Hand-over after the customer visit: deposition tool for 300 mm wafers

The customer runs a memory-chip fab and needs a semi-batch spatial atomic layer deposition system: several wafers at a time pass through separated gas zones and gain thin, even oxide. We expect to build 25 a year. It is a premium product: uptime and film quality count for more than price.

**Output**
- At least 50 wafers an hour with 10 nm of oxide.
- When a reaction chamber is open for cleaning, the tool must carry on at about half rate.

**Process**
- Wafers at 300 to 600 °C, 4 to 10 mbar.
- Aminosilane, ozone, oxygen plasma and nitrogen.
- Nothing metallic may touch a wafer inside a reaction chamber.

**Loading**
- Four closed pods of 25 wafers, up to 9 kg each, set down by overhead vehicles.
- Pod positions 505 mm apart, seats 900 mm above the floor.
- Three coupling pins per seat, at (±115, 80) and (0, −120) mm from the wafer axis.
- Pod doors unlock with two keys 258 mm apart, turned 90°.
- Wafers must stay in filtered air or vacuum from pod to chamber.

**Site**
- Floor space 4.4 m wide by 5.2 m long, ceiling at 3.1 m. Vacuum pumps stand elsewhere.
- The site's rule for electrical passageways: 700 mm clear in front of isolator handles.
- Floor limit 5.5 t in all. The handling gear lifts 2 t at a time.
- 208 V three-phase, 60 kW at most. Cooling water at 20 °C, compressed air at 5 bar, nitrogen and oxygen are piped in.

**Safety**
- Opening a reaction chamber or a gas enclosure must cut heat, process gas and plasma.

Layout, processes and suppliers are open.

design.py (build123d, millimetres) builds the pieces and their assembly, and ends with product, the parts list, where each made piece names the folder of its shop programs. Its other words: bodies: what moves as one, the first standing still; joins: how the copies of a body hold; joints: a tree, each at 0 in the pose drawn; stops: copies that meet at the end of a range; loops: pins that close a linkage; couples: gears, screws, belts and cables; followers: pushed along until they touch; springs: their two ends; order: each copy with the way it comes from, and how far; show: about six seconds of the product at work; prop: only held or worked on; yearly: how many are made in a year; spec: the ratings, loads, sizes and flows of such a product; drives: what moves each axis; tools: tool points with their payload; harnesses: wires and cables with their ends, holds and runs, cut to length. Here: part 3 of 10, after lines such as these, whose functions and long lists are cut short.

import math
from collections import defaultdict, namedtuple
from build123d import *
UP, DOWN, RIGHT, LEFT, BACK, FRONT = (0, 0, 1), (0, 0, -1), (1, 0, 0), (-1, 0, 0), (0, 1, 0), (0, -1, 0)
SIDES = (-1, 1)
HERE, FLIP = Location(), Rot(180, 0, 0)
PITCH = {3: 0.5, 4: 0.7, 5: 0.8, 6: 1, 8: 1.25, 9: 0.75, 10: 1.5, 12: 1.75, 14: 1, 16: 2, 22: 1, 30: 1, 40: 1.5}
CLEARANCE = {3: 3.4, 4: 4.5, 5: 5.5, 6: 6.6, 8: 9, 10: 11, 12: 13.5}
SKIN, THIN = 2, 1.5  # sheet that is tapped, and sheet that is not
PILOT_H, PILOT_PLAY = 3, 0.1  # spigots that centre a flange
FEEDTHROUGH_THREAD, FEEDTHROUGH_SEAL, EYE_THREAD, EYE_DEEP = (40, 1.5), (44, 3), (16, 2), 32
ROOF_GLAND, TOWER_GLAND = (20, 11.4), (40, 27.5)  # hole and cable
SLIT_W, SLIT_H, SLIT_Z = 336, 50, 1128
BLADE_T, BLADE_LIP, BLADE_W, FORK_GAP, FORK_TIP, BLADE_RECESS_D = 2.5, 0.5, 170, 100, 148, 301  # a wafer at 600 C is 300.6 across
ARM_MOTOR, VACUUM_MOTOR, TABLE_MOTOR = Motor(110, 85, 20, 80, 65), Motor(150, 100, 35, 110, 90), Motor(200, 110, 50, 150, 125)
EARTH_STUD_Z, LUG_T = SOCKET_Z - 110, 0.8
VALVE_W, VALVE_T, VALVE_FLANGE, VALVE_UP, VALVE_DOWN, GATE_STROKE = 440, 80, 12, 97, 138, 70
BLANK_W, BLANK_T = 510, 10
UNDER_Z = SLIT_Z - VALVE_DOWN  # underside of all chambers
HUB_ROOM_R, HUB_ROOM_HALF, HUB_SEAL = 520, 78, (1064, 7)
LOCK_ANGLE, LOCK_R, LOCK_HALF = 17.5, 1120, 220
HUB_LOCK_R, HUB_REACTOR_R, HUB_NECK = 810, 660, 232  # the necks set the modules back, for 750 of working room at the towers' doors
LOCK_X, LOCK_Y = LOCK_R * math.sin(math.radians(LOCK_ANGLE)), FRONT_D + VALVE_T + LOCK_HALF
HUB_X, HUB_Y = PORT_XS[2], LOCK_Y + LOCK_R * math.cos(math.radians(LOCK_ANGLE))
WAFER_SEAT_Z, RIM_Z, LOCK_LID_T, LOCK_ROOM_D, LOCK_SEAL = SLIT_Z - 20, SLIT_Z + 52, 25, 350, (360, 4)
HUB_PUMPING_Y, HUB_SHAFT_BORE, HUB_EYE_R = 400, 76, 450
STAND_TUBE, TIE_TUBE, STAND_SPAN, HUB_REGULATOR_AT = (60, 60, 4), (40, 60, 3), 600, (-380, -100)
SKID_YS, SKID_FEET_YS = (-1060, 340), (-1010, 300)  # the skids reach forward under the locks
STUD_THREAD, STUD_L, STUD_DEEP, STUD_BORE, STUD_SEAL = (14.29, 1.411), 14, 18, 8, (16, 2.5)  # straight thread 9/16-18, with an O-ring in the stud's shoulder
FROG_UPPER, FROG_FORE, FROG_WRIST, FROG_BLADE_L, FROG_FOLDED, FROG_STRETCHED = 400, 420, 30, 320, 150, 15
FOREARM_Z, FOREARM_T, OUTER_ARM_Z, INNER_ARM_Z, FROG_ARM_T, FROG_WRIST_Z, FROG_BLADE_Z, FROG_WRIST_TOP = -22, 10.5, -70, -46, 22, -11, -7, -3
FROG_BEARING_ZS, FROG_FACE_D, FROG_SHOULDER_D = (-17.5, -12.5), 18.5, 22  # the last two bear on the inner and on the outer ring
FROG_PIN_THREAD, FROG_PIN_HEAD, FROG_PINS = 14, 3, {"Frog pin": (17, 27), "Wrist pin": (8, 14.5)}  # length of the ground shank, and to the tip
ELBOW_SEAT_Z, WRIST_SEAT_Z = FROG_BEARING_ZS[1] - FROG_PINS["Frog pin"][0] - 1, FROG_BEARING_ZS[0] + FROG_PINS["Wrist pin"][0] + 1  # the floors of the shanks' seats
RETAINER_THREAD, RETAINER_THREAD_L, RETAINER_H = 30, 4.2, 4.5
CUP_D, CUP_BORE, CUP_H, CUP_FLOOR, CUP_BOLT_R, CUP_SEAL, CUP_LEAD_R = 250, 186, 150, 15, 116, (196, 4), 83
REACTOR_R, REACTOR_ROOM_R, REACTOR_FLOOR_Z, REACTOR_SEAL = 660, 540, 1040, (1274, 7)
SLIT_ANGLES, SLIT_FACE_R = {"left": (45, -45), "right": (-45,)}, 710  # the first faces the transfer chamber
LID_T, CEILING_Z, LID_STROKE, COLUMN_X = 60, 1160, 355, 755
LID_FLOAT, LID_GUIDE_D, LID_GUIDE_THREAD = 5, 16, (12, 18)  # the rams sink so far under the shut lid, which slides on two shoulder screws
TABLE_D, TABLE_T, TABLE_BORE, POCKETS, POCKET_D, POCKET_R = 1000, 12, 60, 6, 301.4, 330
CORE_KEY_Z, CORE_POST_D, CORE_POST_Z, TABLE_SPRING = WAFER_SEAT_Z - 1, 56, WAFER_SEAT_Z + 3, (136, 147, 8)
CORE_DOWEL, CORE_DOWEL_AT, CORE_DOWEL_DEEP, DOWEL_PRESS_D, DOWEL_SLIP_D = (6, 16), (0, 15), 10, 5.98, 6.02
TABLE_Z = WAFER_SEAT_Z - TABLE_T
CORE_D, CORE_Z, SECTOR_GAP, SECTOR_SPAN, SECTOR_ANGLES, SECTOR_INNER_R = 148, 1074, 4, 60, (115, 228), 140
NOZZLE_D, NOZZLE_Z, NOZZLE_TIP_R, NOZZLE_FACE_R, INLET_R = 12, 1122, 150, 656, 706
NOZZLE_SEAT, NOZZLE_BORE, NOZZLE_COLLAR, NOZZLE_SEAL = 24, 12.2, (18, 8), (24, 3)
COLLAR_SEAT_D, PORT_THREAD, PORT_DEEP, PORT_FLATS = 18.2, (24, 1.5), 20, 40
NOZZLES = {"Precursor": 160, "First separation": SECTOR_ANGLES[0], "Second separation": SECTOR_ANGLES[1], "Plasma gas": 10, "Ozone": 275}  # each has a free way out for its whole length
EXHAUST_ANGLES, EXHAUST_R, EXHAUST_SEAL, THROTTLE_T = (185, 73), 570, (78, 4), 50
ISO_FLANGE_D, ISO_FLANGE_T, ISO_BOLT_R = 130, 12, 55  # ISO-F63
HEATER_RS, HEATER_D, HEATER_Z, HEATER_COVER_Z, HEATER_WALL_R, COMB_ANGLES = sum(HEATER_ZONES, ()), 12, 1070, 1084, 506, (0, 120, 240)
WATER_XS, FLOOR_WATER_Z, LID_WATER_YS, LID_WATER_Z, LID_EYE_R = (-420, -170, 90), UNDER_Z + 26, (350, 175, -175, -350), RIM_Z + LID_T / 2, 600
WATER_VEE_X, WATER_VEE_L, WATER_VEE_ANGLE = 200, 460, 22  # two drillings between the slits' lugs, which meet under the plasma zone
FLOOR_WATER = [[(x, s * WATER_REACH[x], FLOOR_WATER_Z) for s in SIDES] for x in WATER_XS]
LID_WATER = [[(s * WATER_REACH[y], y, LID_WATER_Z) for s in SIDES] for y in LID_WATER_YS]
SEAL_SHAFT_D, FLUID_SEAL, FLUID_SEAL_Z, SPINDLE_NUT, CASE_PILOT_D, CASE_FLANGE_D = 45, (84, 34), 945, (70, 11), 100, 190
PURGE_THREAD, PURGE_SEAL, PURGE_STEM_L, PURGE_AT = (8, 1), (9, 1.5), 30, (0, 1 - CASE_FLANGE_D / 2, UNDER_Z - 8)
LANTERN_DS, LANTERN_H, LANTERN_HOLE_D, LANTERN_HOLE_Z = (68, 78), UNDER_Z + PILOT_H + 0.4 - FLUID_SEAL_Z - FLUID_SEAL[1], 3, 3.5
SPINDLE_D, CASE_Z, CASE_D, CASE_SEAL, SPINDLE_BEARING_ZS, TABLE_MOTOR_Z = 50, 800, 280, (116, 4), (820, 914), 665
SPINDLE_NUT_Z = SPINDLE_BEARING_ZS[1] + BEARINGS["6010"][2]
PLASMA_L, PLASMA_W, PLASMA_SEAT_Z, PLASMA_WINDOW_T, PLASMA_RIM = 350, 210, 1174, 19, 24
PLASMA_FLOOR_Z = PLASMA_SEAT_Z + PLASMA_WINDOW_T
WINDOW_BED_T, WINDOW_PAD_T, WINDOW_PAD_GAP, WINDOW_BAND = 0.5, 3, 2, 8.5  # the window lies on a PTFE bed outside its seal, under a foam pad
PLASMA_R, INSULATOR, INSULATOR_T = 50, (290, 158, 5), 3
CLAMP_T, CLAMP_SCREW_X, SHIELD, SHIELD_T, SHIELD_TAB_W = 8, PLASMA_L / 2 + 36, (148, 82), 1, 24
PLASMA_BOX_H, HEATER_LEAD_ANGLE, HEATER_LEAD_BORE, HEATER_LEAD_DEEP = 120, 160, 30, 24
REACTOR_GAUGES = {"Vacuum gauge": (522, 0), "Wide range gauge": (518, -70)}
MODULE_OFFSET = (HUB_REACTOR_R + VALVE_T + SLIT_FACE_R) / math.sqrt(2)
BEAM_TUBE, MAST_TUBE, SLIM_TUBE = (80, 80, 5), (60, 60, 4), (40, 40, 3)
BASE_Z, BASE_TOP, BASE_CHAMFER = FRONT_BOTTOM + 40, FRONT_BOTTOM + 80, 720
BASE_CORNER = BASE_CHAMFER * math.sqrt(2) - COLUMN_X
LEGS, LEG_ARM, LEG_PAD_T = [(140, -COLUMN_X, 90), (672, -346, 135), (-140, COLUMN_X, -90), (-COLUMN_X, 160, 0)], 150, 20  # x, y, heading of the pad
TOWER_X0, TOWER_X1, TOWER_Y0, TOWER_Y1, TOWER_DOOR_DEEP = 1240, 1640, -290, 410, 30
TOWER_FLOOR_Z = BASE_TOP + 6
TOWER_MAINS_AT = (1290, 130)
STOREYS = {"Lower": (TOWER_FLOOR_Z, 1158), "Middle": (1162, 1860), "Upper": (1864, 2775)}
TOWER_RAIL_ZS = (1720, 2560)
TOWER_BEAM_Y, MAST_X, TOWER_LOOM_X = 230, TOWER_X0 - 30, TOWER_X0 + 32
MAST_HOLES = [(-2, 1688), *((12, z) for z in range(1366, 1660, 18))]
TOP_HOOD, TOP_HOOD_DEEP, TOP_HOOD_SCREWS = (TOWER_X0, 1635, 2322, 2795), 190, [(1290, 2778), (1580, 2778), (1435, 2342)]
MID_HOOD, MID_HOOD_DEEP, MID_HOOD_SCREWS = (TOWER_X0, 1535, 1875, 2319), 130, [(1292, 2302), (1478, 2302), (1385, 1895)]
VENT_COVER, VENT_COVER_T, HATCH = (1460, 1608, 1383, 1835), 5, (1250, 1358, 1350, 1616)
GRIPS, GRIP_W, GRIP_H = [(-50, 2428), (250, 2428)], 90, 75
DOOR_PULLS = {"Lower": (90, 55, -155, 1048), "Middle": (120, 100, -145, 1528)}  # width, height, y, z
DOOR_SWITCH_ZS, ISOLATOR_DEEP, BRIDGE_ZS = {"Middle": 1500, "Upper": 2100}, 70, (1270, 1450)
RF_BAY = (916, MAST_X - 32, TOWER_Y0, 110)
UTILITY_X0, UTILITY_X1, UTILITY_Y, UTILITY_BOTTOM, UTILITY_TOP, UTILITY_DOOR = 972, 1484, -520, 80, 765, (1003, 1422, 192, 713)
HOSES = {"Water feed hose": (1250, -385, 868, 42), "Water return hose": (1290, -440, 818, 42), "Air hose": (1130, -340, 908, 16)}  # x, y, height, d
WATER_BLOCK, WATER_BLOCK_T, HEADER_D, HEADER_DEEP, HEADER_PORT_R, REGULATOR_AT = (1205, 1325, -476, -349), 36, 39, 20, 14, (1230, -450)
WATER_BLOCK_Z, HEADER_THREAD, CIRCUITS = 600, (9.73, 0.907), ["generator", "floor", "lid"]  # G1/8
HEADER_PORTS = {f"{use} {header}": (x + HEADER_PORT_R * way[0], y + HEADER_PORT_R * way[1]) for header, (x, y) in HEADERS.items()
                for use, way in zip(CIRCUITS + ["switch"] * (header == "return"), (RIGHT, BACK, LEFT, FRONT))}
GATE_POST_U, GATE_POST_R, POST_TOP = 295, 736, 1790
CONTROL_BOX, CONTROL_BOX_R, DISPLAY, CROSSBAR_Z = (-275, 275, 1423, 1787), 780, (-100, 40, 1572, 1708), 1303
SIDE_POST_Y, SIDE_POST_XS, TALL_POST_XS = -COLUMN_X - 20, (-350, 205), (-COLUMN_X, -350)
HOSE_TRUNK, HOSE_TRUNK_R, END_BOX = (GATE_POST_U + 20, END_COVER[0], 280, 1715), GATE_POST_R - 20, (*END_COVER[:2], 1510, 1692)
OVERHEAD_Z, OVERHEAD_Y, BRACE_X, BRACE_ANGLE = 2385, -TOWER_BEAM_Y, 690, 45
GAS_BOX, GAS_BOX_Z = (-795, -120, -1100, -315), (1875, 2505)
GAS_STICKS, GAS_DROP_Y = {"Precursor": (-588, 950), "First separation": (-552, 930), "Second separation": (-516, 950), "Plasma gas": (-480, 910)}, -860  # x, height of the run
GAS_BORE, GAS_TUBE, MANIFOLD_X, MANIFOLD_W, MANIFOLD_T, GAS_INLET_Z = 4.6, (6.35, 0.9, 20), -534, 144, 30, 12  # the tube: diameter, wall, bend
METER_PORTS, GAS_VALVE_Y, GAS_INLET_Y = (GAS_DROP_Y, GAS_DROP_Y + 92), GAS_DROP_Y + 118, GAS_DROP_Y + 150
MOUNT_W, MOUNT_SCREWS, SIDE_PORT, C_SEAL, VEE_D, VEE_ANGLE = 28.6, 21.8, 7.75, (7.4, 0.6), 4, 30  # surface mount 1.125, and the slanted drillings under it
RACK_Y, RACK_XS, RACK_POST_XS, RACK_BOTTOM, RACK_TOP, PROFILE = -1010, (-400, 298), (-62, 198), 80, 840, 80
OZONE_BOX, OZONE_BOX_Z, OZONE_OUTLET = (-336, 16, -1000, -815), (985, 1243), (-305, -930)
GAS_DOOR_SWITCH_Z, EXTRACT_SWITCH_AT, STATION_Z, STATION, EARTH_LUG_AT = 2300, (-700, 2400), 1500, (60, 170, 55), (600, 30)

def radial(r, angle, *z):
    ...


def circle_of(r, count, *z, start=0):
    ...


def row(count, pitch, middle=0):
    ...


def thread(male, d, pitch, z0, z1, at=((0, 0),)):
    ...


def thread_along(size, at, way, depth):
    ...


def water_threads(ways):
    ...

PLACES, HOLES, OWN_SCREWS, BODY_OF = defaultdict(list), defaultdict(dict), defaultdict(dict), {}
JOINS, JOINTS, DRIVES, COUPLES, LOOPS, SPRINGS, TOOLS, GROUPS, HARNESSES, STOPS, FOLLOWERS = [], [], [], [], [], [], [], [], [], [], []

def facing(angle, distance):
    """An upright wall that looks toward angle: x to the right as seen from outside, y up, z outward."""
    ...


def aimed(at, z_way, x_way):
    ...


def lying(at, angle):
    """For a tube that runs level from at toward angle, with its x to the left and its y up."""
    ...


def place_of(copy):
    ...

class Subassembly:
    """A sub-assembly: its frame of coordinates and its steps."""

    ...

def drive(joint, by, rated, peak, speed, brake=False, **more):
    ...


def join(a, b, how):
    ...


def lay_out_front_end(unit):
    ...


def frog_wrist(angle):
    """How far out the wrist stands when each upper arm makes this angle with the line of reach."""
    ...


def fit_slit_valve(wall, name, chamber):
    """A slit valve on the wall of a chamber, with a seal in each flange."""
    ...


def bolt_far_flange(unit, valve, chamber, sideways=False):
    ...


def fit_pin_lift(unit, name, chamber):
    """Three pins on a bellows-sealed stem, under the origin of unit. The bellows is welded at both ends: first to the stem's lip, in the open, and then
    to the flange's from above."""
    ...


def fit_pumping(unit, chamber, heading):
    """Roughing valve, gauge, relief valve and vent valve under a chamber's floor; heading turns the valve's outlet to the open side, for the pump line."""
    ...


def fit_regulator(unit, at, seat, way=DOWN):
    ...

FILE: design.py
def fit_frog_leg(unit, name, wall):
    """Two coaxial direct drives in sealed cups: turned together they swing the blade, against each other they run it out along x."""
    swing, reach, elbow, wrist, knee = (f"{name} {axis}" for axis in ("swing", "reach", "elbow", "wrist", "second forearm"))
    top = -VALVE_DOWN
    stack = Subassembly(f"{name} drive", unit.frame)
    cups, shafts, motors = [], [], []
    for z, body, cup, shaft in ((top - CUP_H, reach, "End cup", "Inner shaft"), (top, swing, "Motor cup", "Outer shaft")):
        cups.append(stack.put(cup, Pos(0, 0, z), travel=300))
        if body == swing:
            for at in circle_of(CUP_BOLT_R, 3, z - CUP_H - 12):
                stack.screws((6, 25), 12, [at], DOWN, cups[0], cups[1])
            stack.hole(cups[1], (CUP_LEAD_R, 0, z - CUP_H - PILOT_H), UP, 10, CUP_FLOOR + PILOT_H + 1)  # for its motor's leads
        else:
            stack.sealed("Motor feedthrough", Pos(0, 0, z - CUP_H - PILOT_H), FEEDTHROUGH_SEAL)
        seat = z - CUP_H + CUP_FLOOR
        motors.append(stack.direct_drive("Vacuum motor", VACUUM_MOTOR, seat, cups[-1], body, 260))
        shafts.append(stack.put(shaft, body=body, travel=160))
        stack.screws((6, 20), 10, circle_of(VACUUM_MOTOR.circle / 2, 3, seat + VACUUM_MOTOR.high + 10), UP, shafts[-1], motors[-1][1])
        stack.o_ring(CUP_SEAL, Pos(0, 0, z))
    unit.fit(stack, DOWN, 120)
    for at in circle_of(CUP_BOLT_R, 3, top - 12):
        unit.screws((6, 25), 12, [at], DOWN, cups[1], wall)
    arms = []
    for s, piece, body, shaft, r, z in ((1, "Outer upper arm", swing, shafts[1], 28, OUTER_ARM_Z), (-1, "Inner upper arm", reach, shafts[0], 8, INNER_ARM_Z)):
        arms.append(unit.put(piece, Rot(0, 0, s * FROG_FOLDED), travel=160, body=body))
        unit.screws((5, 20), 10, circle_of(r, 2, z + 10, start=s * FROG_FOLDED), UP, arms[-1], shaft, sunk=FROG_ARM_T - 10)

    legs = Subassembly(f"{name} linkage", unit.frame)
    out, up = frog_wrist(FROG_FOLDED), unit.way(UP)[2]
    right_way_up = lambda high: HERE if up > 0 else Pos(0, 0, high) * FLIP
    plate = legs.put("Frog wrist", Pos(out, 0), body=wrist)
    forearms, bends, (low, high) = [], [], FROG_BEARING_ZS
    for s, arm_body, fore_body in ((1, swing, elbow), (-1, reach, knee)):
        pivot, bend = Vector(out, s * FROG_WRIST), Vector(radial(FROG_UPPER, s * FROG_FOLDED))
        limb = Subassembly(f"{fore_body} limb", unit.frame)
        forearms.append(limb.put("Forearm", aimed(pivot, UP, bend - pivot), body=fore_body))
        for at, inner in ((pivot, wrist), (bend, arm_body)):
            seat = limb.on(Pos(at.X, at.Y, low))
            seat.hole(forearms[-1], (0, 0, FOREARM_Z - low), UP, RETAINER_THREAD, RETAINER_H + 1.5 * PITCH[RETAINER_THREAD], tapped=True)
            seat.bearing("CRBT155", HERE, inner, fore_body, DOWN)
            seat.put("Bearing retainer", way=DOWN, travel=30, body=fore_body)
        legs.fit(limb, DOWN, 30)
        legs.hole(plate, (pivot.X, pivot.Y, FROG_WRIST_TOP), DOWN, FROG_PIN_THREAD, FROG_WRIST_TOP - WRIST_SEAT_Z, tapped=True)
        legs.put("Wrist pin", Pos(pivot.X, pivot.Y, low) * FLIP, DOWN, body=wrist)
        bends.append(bend)
    blade = legs.put("Vacuum blade", Pos(out, 0, FROG_BLADE_Z) * right_way_up(BLADE_T), body=wrist)
    legs.buttons((4, 8), BLADE_T, [(out + 62, s * 25, FROG_BLADE_Z + BLADE_T) for s in SIDES], UP, blade, plate)
    unit.fit(legs, UP, 160)
    for arm, bend, z in zip(arms, bends, (OUTER_ARM_Z, INNER_ARM_Z)):
        unit.hole(arm, (bend.X, bend.Y, z), UP, FROG_PIN_THREAD, ELBOW_SEAT_Z - z, tapped=True)
        unit.put("Frog pin", Pos(bend.X, bend.Y, high), body=BODY_OF[arm])
    unit.joint(swing, "hinge", "frame", (0, 0, OUTER_ARM_Z), UP, (-300, 300))
    unit.joint(reach, "hinge", swing, (0, 0, INNER_ARM_Z), UP, (0, 2 * (FROG_FOLDED - FROG_STRETCHED) + 4))
    unit.joint(elbow, "hinge", swing, radial(FROG_UPPER, FROG_FOLDED, FOREARM_Z), UP)
    unit.joint(wrist, "hinge", elbow, (out, FROG_WRIST, FOREARM_Z), DOWN)
    unit.joint(knee, "hinge", wrist, (out, -FROG_WRIST, FOREARM_Z), UP)
    COUPLES.append({"follows": knee, "drive": wrist, "ratio": -1, "between": forearms[::-1]})
    LOOPS.append({"between": [knee, reach], "at": unit.point(radial(FROG_UPPER, -FROG_FOLDED, (low + high) / 2)), "axis": unit.way(UP)})
    drive(swing, motors[1], 10, 30, 90)
    drive(reach, motors[0], 10, 30, 120, **{"with": swing})
    TOOLS.append({"on": blade, "at": unit.point((out + FROG_BLADE_L, 0, FROG_BLADE_Z)), "payload_kg": 0.13})
    return blade


def lay_out_lock(hub, side, hand, chamber):
    inner = fit_slit_valve(hub.on(facing(270 + side * LOCK_ANGLE, HUB_LOCK_R)), f"{hand} lock inner gate", chamber)
    lock = Subassembly(f"{hand} lock", Pos(HUB_X + side * LOCK_X, LOCK_Y))
    body = lock.put(f"{hand.capitalize()} lock body")
    fit_pin_lift(lock.on(Rot(0, 0, 90)), f"{hand} lock pins", body)
    fit_pumping(lock, body, 90 * side)
    lock.o_ring(LOCK_SEAL, Pos(0, 0, RIM_Z))
    lid = lock.put("Lock lid", Pos(0, 0, RIM_Z))
    lock.screws((8, 30), 16, circle_of(200, 2, RIM_Z + 16), UP, lid, body, sunk=9)
    outer = fit_slit_valve(lock.on(facing(-90, LOCK_HALF)), f"{hand} lock outer gate", body)
    hub.fit(lock, radial(1, 270 + side * LOCK_ANGLE, 0))
    bolt_far_flange(hub, inner, body)
    return outer


def lay_out_transfer():
    hub = Subassembly("transfer section", Pos(HUB_X, HUB_Y))
    corners = circle_of(STAND_SPAN / math.sqrt(2), 4, start=45)
    legs, ties = [], []
    for k, (x, y) in enumerate(corners):
        legs.append(hub.put("Stand leg", Pos(x, y, BASE_TOP), weld=ties[-1:] * (k % 2)))
        if k == 1:
            skids = [hub.put("Stand skid", lying((at[0], SKID_YS[0], BASE_Z), 90), DOWN, weld=leg) for at, leg in zip(corners, legs)]
        elif k > 1:
            join(legs[k], skids[3 - k], "weld")
        if k % 2 == 0:  # the arm's drive is drawn out sideways, over a skid
            heading = 180 + 90 * k
            ties.append(hub.put("Stand tie", lying(Vector(x, y, 300) + Vector(radial(STAND_TUBE[0] / 2, heading)), heading), weld=legs[-1]))
    pads = [hub.put("Stand pad", Pos(s * STAND_SPAN / 2, 0, UNDER_Z) * Rot(0, 0, 90), weld=pair) for s, pair in zip(SIDES, (legs[1:3], legs[::3]))]
    hub.feet([(at[0], y) for y in SKID_FEET_YS for at in corners[:2]], skids * 2)
    chamber = hub.put("Transfer chamber", Pos(0, 0, SLIT_Z))
    for pad in pads:
        Subassembly(hub.name, place_of(pad), hub.steps).screws((12, 40), 16, [(x, 0, -16) for x in row(2, STAND_SPAN - 110)], DOWN, pad, chamber)
    fit_pumping(hub.on(Pos(0, HUB_PUMPING_Y)), chamber, 180)
    fit_regulator(hub, (*HUB_REGULATOR_AT, UNDER_Z), chamber)
    blade = fit_frog_leg(hub.on(Pos(0, 0, SLIT_Z) * Rot(0, 0, 135)), "lower arm", chamber)
    hub.put("Wafer", Pos(*radial(frog_wrist(FROG_FOLDED) + FROG_BLADE_L, 135, SLIT_Z + FROG_BLADE_Z + BLADE_T)), body=BODY_OF[blade], rests=blade)
    hub.o_ring(HUB_SEAL, Pos(0, 0, SLIT_Z + HUB_ROOM_HALF))
    roof = Subassembly("transfer lid", hub.frame * Pos(0, 0, SLIT_Z))
    lid = roof.put("Transfer lid")
    fit_frog_leg(roof.on(Rot(0, 0, 270 + LOCK_ANGLE) * FLIP), "upper arm", lid)
    hub.fit(roof, UP, 120)
    hub.screws((12, 40), 16, [radial(572, angle, SLIT_Z + HUB_ROOM_HALF + 16) for angle in (22.5, 157.5, 270)], UP, lid, chamber, sunk=44)
    return hub, chamber, [lay_out_lock(hub, side, hand, chamber) for side, hand in zip(SIDES, ("left", "right"))]


HEATER_LEAD_AT, LID_EYES = radial(POCKET_R, HEATER_LEAD_ANGLE), circle_of(LID_EYE_R, 3, start=90)
LANTERN_HOLES = circle_of(LANTERN_DS[1] / 2, 4, LANTERN_HOLE_Z, start=45)
FLOOR_VEE = [tuple(Vector(WATER_VEE_X, 0) + Vector(radial(r, s * WATER_VEE_ANGLE, FLOOR_WATER_Z))) for r, s in ((WATER_VEE_L, 1), (WATER_VEE_L, -1), (0, 0))]
REACTOR_THREADS = [*(thread_along(PORT_THREAD, radial(NOZZLE_FACE_R, angle, NOZZLE_Z), radial(-1, angle, 0), NOZZLE_SEAT) for angle in NOZZLES.values()),
                   *thread(False, *STUD_THREAD, UNDER_Z, UNDER_Z + STUD_DEEP, REACTOR_GAUGES.values()),
                   *thread(False, *FEEDTHROUGH_THREAD, UNDER_Z, UNDER_Z + HEATER_LEAD_DEEP, [HEATER_LEAD_AT]), *water_threads([*FLOOR_WATER, FLOOR_VEE])]
LID_THREADS = [*thread(False, *STUD_THREAD, RIM_Z + LID_T, RIM_Z + LID_T - STUD_DEEP), *thread(False, *EYE_THREAD, RIM_Z + LID_T, RIM_Z + LID_T - EYE_DEEP, LID_EYES),
               *water_threads(LID_WATER)]


def fit_spindle(unit, name, body, heading):
    spindle = Subassembly(f"{name} drive", unit.frame)
    cup = spindle.put("Table motor case")
    spindle.put("Motor feedthrough", Pos(0, 0, TABLE_MOTOR_Z - 15), DOWN)
    motor = spindle.direct_drive("Table motor", TABLE_MOTOR, TABLE_MOTOR_Z, cup, name, 150, heading)
    indexed = spindle.on(Rot(0, 0, heading))
    shaft = indexed.put("Spindle", body=name)
    indexed.screws((6, 20), 10, circle_of(TABLE_MOTOR.circle / 2, 3, TABLE_MOTOR_Z + TABLE_MOTOR.high + 10), UP, shaft, motor[1])
    lower = spindle.bearing("6010", Pos(0, 0, SPINDLE_BEARING_ZS[0]), name, "frame", travel=280)
    case = spindle.put("Spindle case", travel=300)
    spindle.screws((8, 30), 15, circle_of(CASE_D / 2 - 10, 3, CASE_Z + 15), UP, case, cup)
    upper = spindle.bearing("6010", Pos(0, 0, SPINDLE_BEARING_ZS[1]), name, "frame", travel=190)
    for inner, outer in (lower, upper):
        join(inner, shaft, "press")
        join(outer, case, "press")
    spindle.put("Spindle nut", Pos(0, 0, SPINDLE_NUT_Z), travel=170, body=name)
    spindle.put("Fluid seal", Pos(0, 0, FLUID_SEAL_Z), travel=170, press=case)
    spindle.put("Lantern ring", Pos(0, 0, FLUID_SEAL_Z + FLUID_SEAL[1]), travel=170)
    spindle.sealed("Shaft purge valve", aimed(PURGE_AT, BACK, LEFT), PURGE_SEAL)
    spindle.o_ring(CASE_SEAL, Pos(0, 0, UNDER_Z))
    unit.fit(spindle, DOWN, 110)
    unit.screws((8, 30), 15, circle_of(82, 3, UNDER_Z - 15, start=60), DOWN, case, body)
    unit.joint(name, "hinge", "frame", (0, 0, SPINDLE_BEARING_ZS[1]), UP)
    drive(name, motor, 20, 60, 1440)
    return shaft


def fit_plasma_source(unit, lid, body):
    source, top, floor = unit.on(Pos(POCKET_R, 0)), RIM_Z + LID_T + CLAMP_T, PLASMA_FLOOR_Z
    source.put("Window seal", Pos(0, 0, PLASMA_SEAT_Z - 1), body=body)
    source.put("Window bed", Pos(0, 0, PLASMA_SEAT_Z), travel=110, body=body)
    source.put("Plasma window", travel=110, body=body)
    source.put("Window pad", Pos(0, 0, floor + WINDOW_PAD_T), travel=110, body=body)
    clamp = source.put("Window clamp", body=body)
    shield = source.put("Faraday shield", Pos(0, 0, floor) * FLIP, travel=110, body=body)
    source.screws((6, 20), CLAMP_T + SHIELD_T, [(s * CLAMP_SCREW_X, 0, top + SHIELD_T) for s in SIDES], UP, [shield, clamp], lid)
    source.put("Coil insulator", Pos(0, 0, floor + SHIELD_T), travel=110, body=body, rests=shield)

    # The coil is made up to the matching box's terminals on the bench, and comes and goes with the hood
    hood = Subassembly(f"{body} plasma hood", source.frame * Pos(0, 0, top + PLASMA_BOX_H))
    box = hood.put("Plasma housing", body=body)
    match = hood.put("Matching box", body=body)
    hood.screws((4, 12), SKIN, [(s * 110, s * 70, -SKIN) for s in SIDES], DOWN, box, match)
    hood.put("Plasma coil", Pos(0, 0, floor + SHIELD_T + INSULATOR_T - top - PLASMA_BOX_H), DOWN, 130, body, crimp=match)
    hood.interlock(aimed((PLASMA_L / 2 + 12, 55, -PLASMA_BOX_H), RIGHT, DOWN), box)
    source.fit(hood, UP, 130)
    source.screws((6, 20), CLAMP_T + SKIN, [(0, s * (PLASMA_W / 2 + 36), top + SKIN) for s in SIDES], UP, [box, clamp], lid)


def lay_out_reactor(frame, hand):
    docked, *spares = SLIT_ANGLES[hand]
    unit, table_body = Subassembly(f"{hand} reactor", frame), f"{hand} table"
    body = unit.put(f"{hand.capitalize()} reactor body")
    shaft = fit_spindle(unit, table_body, body, docked)
    fit_pin_lift(unit.on(Rot(0, 0, docked) * Pos(POCKET_R, 0)), f"{hand} reactor pins", body)

    # Gauges and heater leads
    for gauge, at in REACTOR_GAUGES.items():
        unit.sealed(gauge, Pos(*at, UNDER_Z), STUD_SEAL)
    unit.sealed("Heater feedthrough", Pos(*HEATER_LEAD_AT, UNDER_Z), FEEDTHROUGH_SEAL, travel=90)
    unit.screws((6, 16), LUG_T, [(*EARTH_LUG_AT, UNDER_Z - LUG_T)], DOWN, [], body)  # protective earth

    # Heaters and table
    combs = unit.put_all("Heater comb", [Rot(0, 0, angle) for angle in COMB_ANGLES], travel=160, rests=body)
    unit.put("Heater", Pos(0, 0, HEATER_Z) * Rot(0, 0, HEATER_LEAD_ANGLE), travel=190, rests=combs)
    wall = unit.put("Heater wall", travel=160, rests=body)
    unit.put("Heater cover", travel=110, rests=[wall, body])
    disk = unit.on(Rot(0, 0, docked))
    disk.put("Core dowel", Pos(*CORE_DOWEL_AT, HEATER_COVER_Z - CORE_DOWEL[1] / 2), travel=120, body=table_body, press=shaft)
    core = disk.put("Lower core", travel=120, body=table_body)
    disk.hole(shaft, (*CORE_DOWEL_AT, HEATER_COVER_Z), DOWN, DOWEL_PRESS_D, CORE_DOWEL_DEEP)
    disk.hole(core, (*CORE_DOWEL_AT, CORE_POST_Z), DOWN, DOWEL_SLIP_D, CORE_POST_Z - HEATER_COVER_Z + 0.5)
    table = disk.put("Turntable", Pos(0, 0, TABLE_Z), travel=100, body=table_body)
    disk.put("Table spring", Pos(0, 0, WAFER_SEAT_Z), travel=90, body=table_body)
    clamp = disk.put("Upper core", travel=90, body=table_body)
    disk.screws((6, 45), WAFER_SEAT_Z + 9 - HEATER_COVER_Z, circle_of(14, 3, WAFER_SEAT_Z + 9, start=30), UP, [clamp, core], shaft, sunk=7)
    TOOLS.append({"on": table, "at": disk.point((POCKET_R, 0, WAFER_SEAT_Z)), "payload_kg": 0.13})

    # Nozzles: the ozone inlet looks up, the others down
    inlets = {}
    for gas, angle in NOZZLES.items():
        seat = unit.on(facing(angle, NOZZLE_FACE_R) * Pos(0, NOZZLE_Z))
        seat.put("Gas nozzle", Pos(0, 0, -NOZZLE_SEAT), travel=520)
        seat.o_ring(NOZZLE_SEAL, HERE)
        seat.put("Nozzle port")
        inlets[gas] = seat.put("Gas elbow", Rot(0, 0, 180 * (gas == "Ozone")))
    lines = [unit.put(f"{gas} line", way=DOWN, travel=1000, weld=inlets[gas]) for gas in GAS_STICKS]

    # Exhausts
    for angle in EXHAUST_ANGLES:
        port = unit.on(Rot(0, 0, angle) * Pos(EXHAUST_R, 0, UNDER_Z))
        port.o_ring(EXHAUST_SEAL, FLIP)
        throttle = port.put("Throttle valve", way=DOWN)
        port.o_ring(EXHAUST_SEAL, Pos(0, 0, -THROTTLE_T) * FLIP)
        valve, grip = port.put("Isolation valve", Pos(0, 0, -THROTTLE_T), DOWN, 80), THROTTLE_T + ISO_FLANGE_T
        port.own_screws((8, 80), grip, circle_of(ISO_BOLT_R, 4, -grip, start=45), DOWN, valve, body)
        for at in circle_of(ISO_BOLT_R, 4, -THROTTLE_T, start=45):
            port.hole(throttle, at, UP, CLEARANCE[8], THROTTLE_T + 1)

    # Lid seal and slit valves
    unit.o_ring(REACTOR_SEAL, Pos(0, 0, RIM_Z), snap=body)

    valves = {}
    for angle in SLIT_ANGLES[hand]:
        valves[angle] = fit_slit_valve(unit.on(facing(angle, SLIT_FACE_R)), f"{hand} {'reactor' if angle == docked else 'spare'} gate", body)
    for angle in spares:
        outside = unit.on(facing(angle, SLIT_FACE_R + VALVE_T) * Pos(0, SLIT_Z))
        plate = outside.put("Slit blank")
        outside.screws((8, 20), BLANK_T, [(s * 170, z, BLANK_T) for s in SIDES for z in (-124, 83)], UP, plate, valves[angle])
    return unit, body, valves[docked], lines, inlets["Ozone"]


def fit_reactor_lid(unit, hand, body, beams):
    """Two lifting columns carry the lid, in step and only while both buttons of the stop station are held. At the bottom they let go of it:
    its weight lays it on its seal, and the vacuum draws it down onto the rim."""
    lift, name = f"{hand} lid", f"{hand} lid float"
    columns = []
    for s, beam in zip(SIDES, beams):
        foot = unit.on(Pos(s * COLUMN_X, 0, BASE_TOP))
        columns.append(foot.put_unit(("Lid actuator column", HERE, "frame"), ("Lid actuator ram", HERE, lift), way=(s, 0, 0)))
        foot.screws((8, 25), 12, [(0, k * 72, 12) for k in SIDES], UP, columns[-1][0], beam)
    unit.interlock(aimed((COLUMN_X - 35, 0, RIM_Z), LEFT, UP), columns[1][0], 10)
    top = Subassembly(f"{lift} unit", unit.frame)
    lid = top.put("Reactor lid", body=name)
    under = WAFER_SEAT_Z + SECTOR_GAP
    ring = top.put("Centre ring", way=DOWN, body=name)
    top.screws((8, 30), 16, circle_of(112, 2, CEILING_Z - 16, start=90), DOWN, ring, lid, sunk=CEILING_Z - 16 - under)
    for angle in SECTOR_ANGLES:
        sector = top.put("Separation sector", Rot(0, 0, angle), DOWN, body=name)
        top.screws((8, 30), 16, [radial(360, angle + s * 18, CEILING_Z - 16) for s in SIDES], DOWN, sector, lid, sunk=CEILING_Z - 16 - under)
    top.sealed("Purge valve", Pos(0, 0, RIM_Z + LID_T) * Rot(0, 0, 90), STUD_SEAL, FLIP, body=name)
    fit_plasma_source(top, lid, name)
    unit.fit(top, UP, 160)
    d, length = LID_GUIDE_THREAD
    for s, (column, ram) in zip(SIDES, columns):
        seat = unit.on(Pos(s * COLUMN_X, 0, RIM_Z - LID_FLOAT))
        seat.hole(ram, (0, 0, 0), DOWN, d, length + 3 * PITCH[d], tapped=True)
        seat.hole(lid, (0, 0, LID_FLOAT + LID_T), DOWN, LID_GUIDE_D + 0.5, LID_T + 1)
        guide = seat.put("Lid guide screw", travel=100, body=lift)
    unit.joint(lift, "slide", "frame", (COLUMN_X, 0, UNDER_Z), UP, (0, LID_STROKE))
    unit.joint(name, "slide", lift, (COLUMN_X, 0, RIM_Z), UP, (-LID_FLOAT, LID_FLOAT))
    FOLLOWERS.append({"joint": name, "between": [lid, body, ram], "toward": -1})
    STOPS.extend({"joint": name, "at": s * LID_FLOAT, "between": [lid, stop]} for s, stop in zip(SIDES, (ram, guide)))
    drive(lift, columns[1], 6000, 8000, 10, brake=True)


def weld_module_base(unit):
    """An octagon cut square at the back, two outriggers for the tower, and four legs under the reactor."""
    back = unit.put("Rear beam", lying((-COLUMN_X, 40 - COLUMN_X, BASE_Z), 90))
    sides = [unit.put("Side beam", lying((-COLUMN_X - 40, s * COLUMN_X, BASE_Z), 0) * Rot(0, 0, 90 + s * 90), weld=back) for s in SIDES]
    chamfers = [unit.put("Corner beam", lying((BASE_CORNER, s * COLUMN_X, BASE_Z), -s * 45) * Rot(0, 0, 90 + s * 90), weld=side) for s, side in zip(SIDES, sides)]
    front = unit.put("Front beam", lying((COLUMN_X, -BASE_CORNER, BASE_Z), 90), weld=chamfers)
    riggers = unit.put_all("Tower beam", [lying((COLUMN_X + 40, s * TOWER_BEAM_Y, BASE_Z), 0) for s in SIDES], weld=front)
    spots = [(x, s * y) for x, y in ((140, COLUMN_X), (-700, COLUMN_X), (1500, TOWER_BEAM_Y)) for s in SIDES]
    unit.feet(spots, sides + sides + riggers)
    pads = []
    for (x, y, turn), beam in zip(LEGS, (sides[0], chamfers[0], sides[1], back)):
        leg = unit.put("Reactor leg", Pos(x, y, BASE_TOP) * Rot(0, 0, turn), weld=beam)
        pads.append(unit.put("Leg pad", Pos(x, y, UNDER_Z) * Rot(0, 0, turn), weld=leg))
    return back, sides, chamfers, front, riggers, pads

def lay_out_tower(frame, hand):
    tower = Subassembly(f"{hand} tower", frame)
    rear, front = tower.on(facing(180, -TOWER_X0)), tower.on(facing(-90, -TOWER_Y0))
    inside, side = tower.on(facing(0, TOWER_X0 + SKIN)), tower.on(facing(0, TOWER_X1))
    floor = below = tower.put("Tower floor", Pos(0, 0, TOWER_FLOOR_Z))
    wraps = {}
    for storey, (z0, z1) in STOREYS.items():
        wraps[storey] = rear.put(f"{storey} tower wrap", way=BACK, weld=below)
        if storey == "Middle":
            bridge = side.put("Isolator bridge", Pos(0, 0, -THIN - ISOLATOR_DEEP), BACK, z1 - BRIDGE_ZS[0] + 10, weld=wraps[storey])
        below = tower.put("Tower shelf", Pos(0, 0, z1 + 14 * (storey != "Upper")), weld=wraps[storey])
    bay = tower.on(facing(180, -RF_BAY[0])).put("Generator bay", way=BACK, weld=floor)
    trays = [front.put(f"{name} fan tray", Pos(0, 0, deep - THIN), weld=wraps["Upper"]) for name, deep in (("Top", TOP_HOOD_DEEP), ("Middle", MID_HOOD_DEEP))]

    # Mains entry, generator and switchgear
    tower.hole(floor, (*TOWER_MAINS_AT, TOWER_FLOOR_Z), DOWN, TOWER_GLAND[0], 12, tapped=True)
    tower.put("Tower gland", Pos(*TOWER_MAINS_AT, TOWER_FLOOR_Z), [(0, 0, 20), (400, 0, 0)])
    spot = tower.on(Pos(sum(RF_BAY[:2]) / 2, sum(RF_BAY[2:]) / 2, TOWER_FLOOR_Z))
    generator = spot.put("RF generator", travel=1050)
    spot.screws((6, 16), 6, [(0, s * 70, -6) for s in SIDES], DOWN, floor, generator)
    tower.put("Generator bay lid", Pos(0, 0, STOREYS["Lower"][1]), weld=bay)
    for storey, z in DOOR_SWITCH_ZS.items():
        tower.interlock(aimed((TOWER_X1 - TOWER_DOOR_DEEP, TOWER_Y1 - SKIN, z), FRONT, RIGHT), wraps[storey])
    inside.on(Pos(60, TOWER_RAIL_ZS[1])).switchgear(wraps["Upper"], ["Heater controller", "Servo drive", "Controller"], "Temperature limiter")
    inside.on(Pos(60, TOWER_RAIL_ZS[0])).switchgear(wraps["Middle"], ["Breaker", "Contactor", "Power supply", "Terminal strip", "Pilot valves", "Safety relay"], "Circuit protector")
    breakers = side.put("Isolator block", Pos(0, 0, -THIN))
    side.own_screws((5, 10), 4, [(y, z, 4 - THIN - ISOLATOR_DEEP) for y in (-38, 138) for z in (1295, 1390)], UP, breakers, bridge)

    # Hoods and covers
    seat = front.on(Pos(sum(TOP_HOOD[:2]) / 2, sum(TOP_HOOD[2:]) / 2, -SKIN))  # air enters by the middle hood and leaves by the top one
    fan = seat.put("Cabinet fan", way=[(0, 0, -32), (400, 0, 0)])
    seat.buttons((4, 12), SKIN, [(s * 52.5, s * 52.5, SKIN) for s in SIDES], UP, wraps["Upper"], fan)
    for name, deep, screws, tray in zip(("Top", "Middle"), (TOP_HOOD_DEEP, MID_HOOD_DEEP), (TOP_HOOD_SCREWS, MID_HOOD_SCREWS), trays):
        hood = front.put(f"{name} hood", Pos(0, 0, deep), travel=deep + 10)
        front.screws((4, 12), THIN, [(*at, deep) for at in screws], UP, hood, tray)
    cover = front.put("Vent cover", Pos(0, 0, VENT_COVER_T))
    front.screws((4, 12), VENT_COVER_T, [(1570, z, VENT_COVER_T) for z in row(3, 107, 1653)], UP, cover, wraps["Middle"])
    hatch = front.put("Tower hatch", Pos(0, 0, THIN))
    front.buttons((4, 8), THIN, [(HATCH[1] - 10, HATCH[3] - 12, THIN), (HATCH[0] + 10, HATCH[2] + 12, THIN)], UP, hatch, wraps["Middle"])
    apron = front.put("Generator bay front", Pos(0, 0, THIN))
    for x, behind in ((985, bay), (1360, wraps["Lower"])):
        front.buttons((4, 8), THIN, [(x, 1136, THIN)], UP, apron, behind)
    for storey, (z0, z1) in STOREYS.items():
        door = side.put(f"{storey} tower door")
        if storey in DOOR_PULLS:
            side.put(f"{storey} door pull", Pos(*DOOR_PULLS[storey][2:]), snap=door)
        else:
            side.put_all("Flush grip", [Pos(*at) for at in GRIPS], snap=door)
        side.screws((4, 12), THIN, [(y, z, THIN - TOWER_DOOR_DEEP) for y, z in ((TOWER_Y0 + 12, z1 - 40), (TOWER_Y1 - 12, z0 + 40))], UP, door, wraps[storey], sunk=TOWER_DOOR_DEEP - THIN)

    # Utility box with its hoses
    wall = tower.on(facing(-90, -UTILITY_Y))
    box = wall.put("Utility box", weld=[wraps["Lower"], bay])
    corner = tower.put("Corner cover", way=FRONT, travel=250, weld=box)
    tower.put("Corner skirt", way=RIGHT, weld=corner)
    *water, air = (tower.put(name, travel=300, weld=corner if "return" in name else [box, corner]) for name in HOSES)
    manifold = tower.put("Water manifold", way=FRONT, travel=220, weld=water)
    tower.put("Flow switch", Pos(*HEADER_PORTS["switch return"], WATER_BLOCK_Z), [(0, 0, -40), (0, -150, 0)])
    fit_regulator(tower, (*REGULATOR_AT, WATER_BLOCK_Z), manifold, [(0, 0, -40), (0, -150, 0)])
    lid = wall.put("Utility door", Pos(0, 0, THIN))
    wall.buttons((4, 8), THIN, [(x, 452, THIN) for x in (UTILITY_DOOR[0] + 9, UTILITY_DOOR[1] - 9)], UP, lid, box)
    return tower, floor, wraps


def lay_out_gas_box(frame, hand):
    box = Subassembly(f"{hand} gas box", frame)
    wrap = box.on(facing(90, GAS_BOX[3])).put("Gas box wrap")
    floor = box.put("Gas box floor", Pos(0, 0, GAS_BOX_Z[0]) * FLIP, DOWN, weld=wrap)
    z = GAS_BOX_Z[0] + SKIN
    manifold = box.put("Gas manifold", Pos(0, 0, z), travel=700)
    box.screws((6, 16), SKIN, [(x, GAS_DROP_Y + 70, GAS_BOX_Z[0]) for x in row(2, MANIFOLD_W / 2, MANIFOLD_X)], DOWN, floor, manifold)
    for gas, (x, run) in GAS_STICKS.items():
        seat = box.on(Pos(x, sum(METER_PORTS) / 2, z + MANIFOLD_T))
        meter = seat.put("Vaporiser" if gas == "Precursor" else "Flow controller", travel=700)
        seat.own_screws((4, 20), 14, [(dx, s * 46, 14) for dx in row(2, MOUNT_SCREWS) for s in SIDES], UP, meter, manifold)
        seat = box.on(Pos(x, GAS_VALVE_Y, z + MANIFOLD_T))
        seat.own_screws((4, 14), 8, [(dx, dy, 8) for dx in row(2, MOUNT_SCREWS) for dy in row(2, MOUNT_SCREWS)], UP, seat.put("Gas valve"), manifold)
    box.put("Gas box top", Pos(0, 0, GAS_BOX_Z[1]), weld=wrap)
    box.interlock(aimed((GAS_BOX[1] - SKIN, GAS_BOX[2], GAS_DOOR_SWITCH_Z), LEFT, FRONT), wrap)
    seat = box.on(aimed((GAS_BOX[1] - SKIN, *EXTRACT_SWITCH_AT), LEFT, UP))
    seat.own_screws((4, 8), 4, [(0, s * 48, 4) for s in SIDES], UP, seat.put("Extract switch"), wrap)
    seat.hole(wrap, (0, 0, 0), DOWN, 5, 2 * SKIN)  # for its tap to the room
    outside = box.on(facing(-90, -GAS_BOX[2] + THIN))
    door = outside.put("Gas box door")
    outside.buttons((4, 8), THIN, [(x, sum(GAS_BOX_Z) / 2, 0) for x in (GAS_BOX[0] + 16, GAS_BOX[1] - 16)], UP, door, wrap)
    return box, wrap, floor, manifold


def fit_rack(unit, shoe):
    """The profile stand with the ozone generator."""
    rack = Subassembly(f"{unit.name} rack", unit.frame)
    low = rack.put("Rack beam", lying((RACK_XS[0], RACK_Y, RACK_BOTTOM + PROFILE / 2), 0))
    posts = rack.put_all("Rack post", [Pos(x, RACK_Y, RACK_BOTTOM + PROFILE) for x in RACK_POST_XS])
    high = rack.put("Rack beam", lying((RACK_XS[0], RACK_Y, RACK_TOP - PROFILE / 2), 0))
    plate = rack.put("Rack plate")
    pedestal = rack.put("Rack pedestal", Pos(0, 0, OZONE_BOX_Z[0]), weld=plate)
    rack.put("Transport bracket", facing(-90, 1000), weld=plate)
    for x, post in zip(RACK_POST_XS, posts):
        rack.screws((10, 110), PROFILE + 8, [(x, RACK_Y, RACK_TOP + 8)], UP, [plate, high], post)
    for beam, z in ((low, RACK_BOTTOM), (high, RACK_TOP - PROFILE)):
        rack.put("Profile cap", lying((RACK_XS[1], RACK_Y, z + PROFILE / 2), 0), RIGHT, press=beam)
    generator = rack.put("Ozone generator")
    rack.screws((6, 16), 4, [(x, -900, OZONE_BOX_Z[0] - 4) for x in (-260, -150)], DOWN, pedestal, generator)
    line = rack.put("Ozone line", travel=120, weld=generator)
    unit.fit(rack, FRONT, 250)
    for x, post in zip(RACK_POST_XS, posts):
        unit.screws((10, 110), PROFILE + 12, [(x, RACK_Y, RACK_BOTTOM - 12)], DOWN, [shoe, low], post)
    return line


def lay_out_module(side, hand):
    unit = Subassembly(f"{hand} module", Pos(HUB_X + side * MODULE_OFFSET, HUB_Y + MODULE_OFFSET) * Rot(0, 0, -90))
    back, sides, chamfers, front, riggers, pads = weld_module_base(unit)
    gate = unit.on(Rot(0, 0, 45))
    gate_posts = gate.put_all("Short post", [Pos(s * GATE_POST_U, -GATE_POST_R, BASE_TOP) * Rot(0, 0, 90 + s * 90) for s in SIDES], weld=chamfers[0])
    side_post = unit.put("Side post", Pos(SIDE_POST_XS[1], SIDE_POST_Y, BASE_TOP), weld=sides[0])
    tall_posts = unit.put_all("Tall post", [Pos(x, SIDE_POST_Y, BASE_TOP) for x in TALL_POST_XS], weld=sides[0])
    shoe = unit.put("Rack foot", Pos(0, 0, RACK_BOTTOM), FRONT, weld=sides[0])
    masts = [unit.put("Mast", Pos(x, OVERHEAD_Y, BASE_TOP), weld=beam) for x, beam in ((-COLUMN_X, back), (MAST_X, riggers[0]))]
    for x, z in MAST_HOLES:
        unit.hole(masts[1], (MAST_X + x, OVERHEAD_Y - MAST_TUBE[0] / 2, BASE_TOP + z), BACK, 8, MAST_TUBE[2] + 1)

    reactor, body, valve, lines, ozone_inlet = lay_out_reactor(unit.frame, hand)
    unit.fit(reactor, UP, 2250)
    for pad in pads:
        Subassembly(unit.name, place_of(pad), unit.steps).screws((12, 40), LEG_PAD_T, [(LEG_ARM, 0, -LEG_PAD_T)], DOWN, pad, body)
    fit_reactor_lid(unit, hand, body, (back, front))
    gas_box, wrap, gas_floor, manifold = lay_out_gas_box(unit.frame, hand)
    unit.fit(gas_box)
    for post in tall_posts:
        join(post, gas_floor, "weld")
    for line in lines:
        join(line, manifold, "weld")
    unit.wrap("Precursor jacket", lines[0])

    tower, floor, wraps = lay_out_tower(unit.frame, hand)
    unit.fit(tower, UP, 2400)
    for s, rigger in zip(SIDES, riggers):
        unit.through_tube((10, 16), BEAM_TUBE, (1400, s * TOWER_BEAM_Y, BASE_Z), DOWN, rigger, floor)
    unit.through_tube((4, 12), MAST_TUBE, (MAST_X, OVERHEAD_Y, 2255), LEFT, masts[1], wraps["Upper"])
    duct = unit.put("Slotted duct", Pos(MAST_X - 30, OVERHEAD_Y, 1220), LEFT)
    unit.buttons((4, 8), 2, [(MAST_X - 32, OVERHEAD_Y, z) for z in (1260, 2180)], LEFT, duct, masts[1])
    seat = unit.on(facing(180, COLUMN_X + MAST_TUBE[0] / 2) * Pos(-OVERHEAD_Y, STATION_Z))
    seat.own_screws((4, 60), STATION[2], [(s * 15, s * (STATION[1] / 2 - 8), STATION[2]) for s in SIDES], UP, seat.put("Stop station"), masts[0])

    # Overhead beam with its brace and hoist rail
    beam = unit.put("Overhead beam", lying((-COLUMN_X - 30, OVERHEAD_Y, OVERHEAD_Z), 0), weld=masts)
    unit.put("Overhead brace", lying((BRACE_X, OVERHEAD_Y, OVERHEAD_Z + BEAM_TUBE[1]), 180 + BRACE_ANGLE) * Rot(0, 0, 180), travel=160, weld=[beam, wrap])
    unit.put("Hoist rail", facing(-90, 60 - OVERHEAD_Y), FRONT, weld=beam)
    for name in ("Hanging cable tray", "Hanging cable channel"):
        unit.put(name, facing(-90, 20 - OVERHEAD_Y), BACK, weld=beam)

    # Covers round the lid
    wall = unit.on(facing(-45, CONTROL_BOX_R))
    bar = wall.put("Crossbar", aimed((20 - GATE_POST_U, CROSSBAR_Z, GATE_POST_R - CONTROL_BOX_R), RIGHT, BACK))
    desk = Subassembly(f"{hand} control box", wall.frame)
    box = desk.put("Control box")
    display = desk.put("Zone display", way=DOWN)
    desk.buttons((4, 8), SKIN, [(x, sum(DISPLAY[2:]) / 2, 0) for x in (DISPLAY[0] - 12, DISPLAY[1] + 12)], UP, box, display)
    wall.fit(desk)
    for s, post in zip(SIDES, gate_posts):
        for size, z, into in (((5, 16), CROSSBAR_Z, bar), ((4, 12), sum(CONTROL_BOX[2:]) / 2 + s * 140, box)):
            gate.through_tube(size, SLIM_TUBE, (s * GATE_POST_U, -GATE_POST_R, z), (s, 0, 0), post, into)
    trunk = wall.put("Cable trunk", Pos(0, 0, GATE_POST_R + 60 - CONTROL_BOX_R))
    gate.screws((5, 12), SKIN, [(-GATE_POST_U - 8, -GATE_POST_R - 20 - SKIN, z) for z in (460, 1640)], FRONT, trunk, gate_posts[0], sunk=40 - SKIN)
    wall.put("Trunk end box", Pos(0, 0, GATE_POST_R + 85 - CONTROL_BOX_R), weld=trunk)
    wall.put("Base duct", Pos(0, 0, BASE_CHAMFER + 34 - CONTROL_BOX_R), weld=chamfers[0])
    riser = unit.on(facing(135, -HOSE_TRUNK_R)).put("Hose trunk", way=DOWN, weld=gate_posts[1])
    for name in ("End box", "End cover"):
        wall.put(name, Pos(0, 0, HOSE_TRUNK_R + 44 - CONTROL_BOX_R), travel=80, weld=riser)
    flank = unit.on(facing(-90, 20 - SIDE_POST_Y))
    junction = flank.put("Junction box", travel=120)
    for s, x, post in zip(SIDES, SIDE_POST_XS, (tall_posts[1], side_post)):
        unit.through_tube((4, 12), SLIM_TUBE, (x, SIDE_POST_Y, 1670), (s, 0, 0), post, junction)
    band = flank.put("Side cover", Pos(0, 0, 35))
    cap = flank.put("Side cap", Pos(0, 0, 35), weld=band)
    for x, post, cover in zip(SIDE_POST_XS, (tall_posts[1], side_post), (cap, band)):
        unit.screws((4, 50), 40, [(x, SIDE_POST_Y + 20, 1512)], BACK, post, cover, clear=250)
    unit.put("Heater conduit", way=FRONT, travel=30, weld=[masts[1], junction])
    unit.put("Control conduit", way=RIGHT, travel=15, weld=[beam, box])

    ozone_line = fit_rack(unit, shoe)
    join(ozone_line, ozone_inlet, "weld")
    unit.wrap("Ozone jacket", ozone_line)
    return unit, valve


def lay_out_tool():
    """Front end, transfer section and process modules are built apart and docked at their slit valves."""
    unit = Subassembly("tool")
    lock_plate = lay_out_front_end(unit)
    hub, chamber, outer_valves = lay_out_transfer()
    unit.fit(hub, BACK, 200)
    for valve in outer_valves:
        bolt_far_flange(unit, valve, lock_plate)
    for side, hand in zip(SIDES, ("left", "right")):
        module, valve = lay_out_module(side, hand)
        unit.fit(module, radial(1, 90 - side * 45, 0), 600)
        bolt_far_flange(unit, valve, chamber, sideways=True)
    return unit


# ---- Wiring: cables and air hoses, and the holes that they need

def steps_to(name):
    """The steps (number, name) that bring a copy into the tool, from the outermost group inward."""
    for group in (*GROUPS, {"steps": tool.steps}):
        for k, step in enumerate(group["steps"]):
            if name in step["put"]:
                return [*(steps_to("@" + group["group"]) if "group" in group else []), (k, name)]
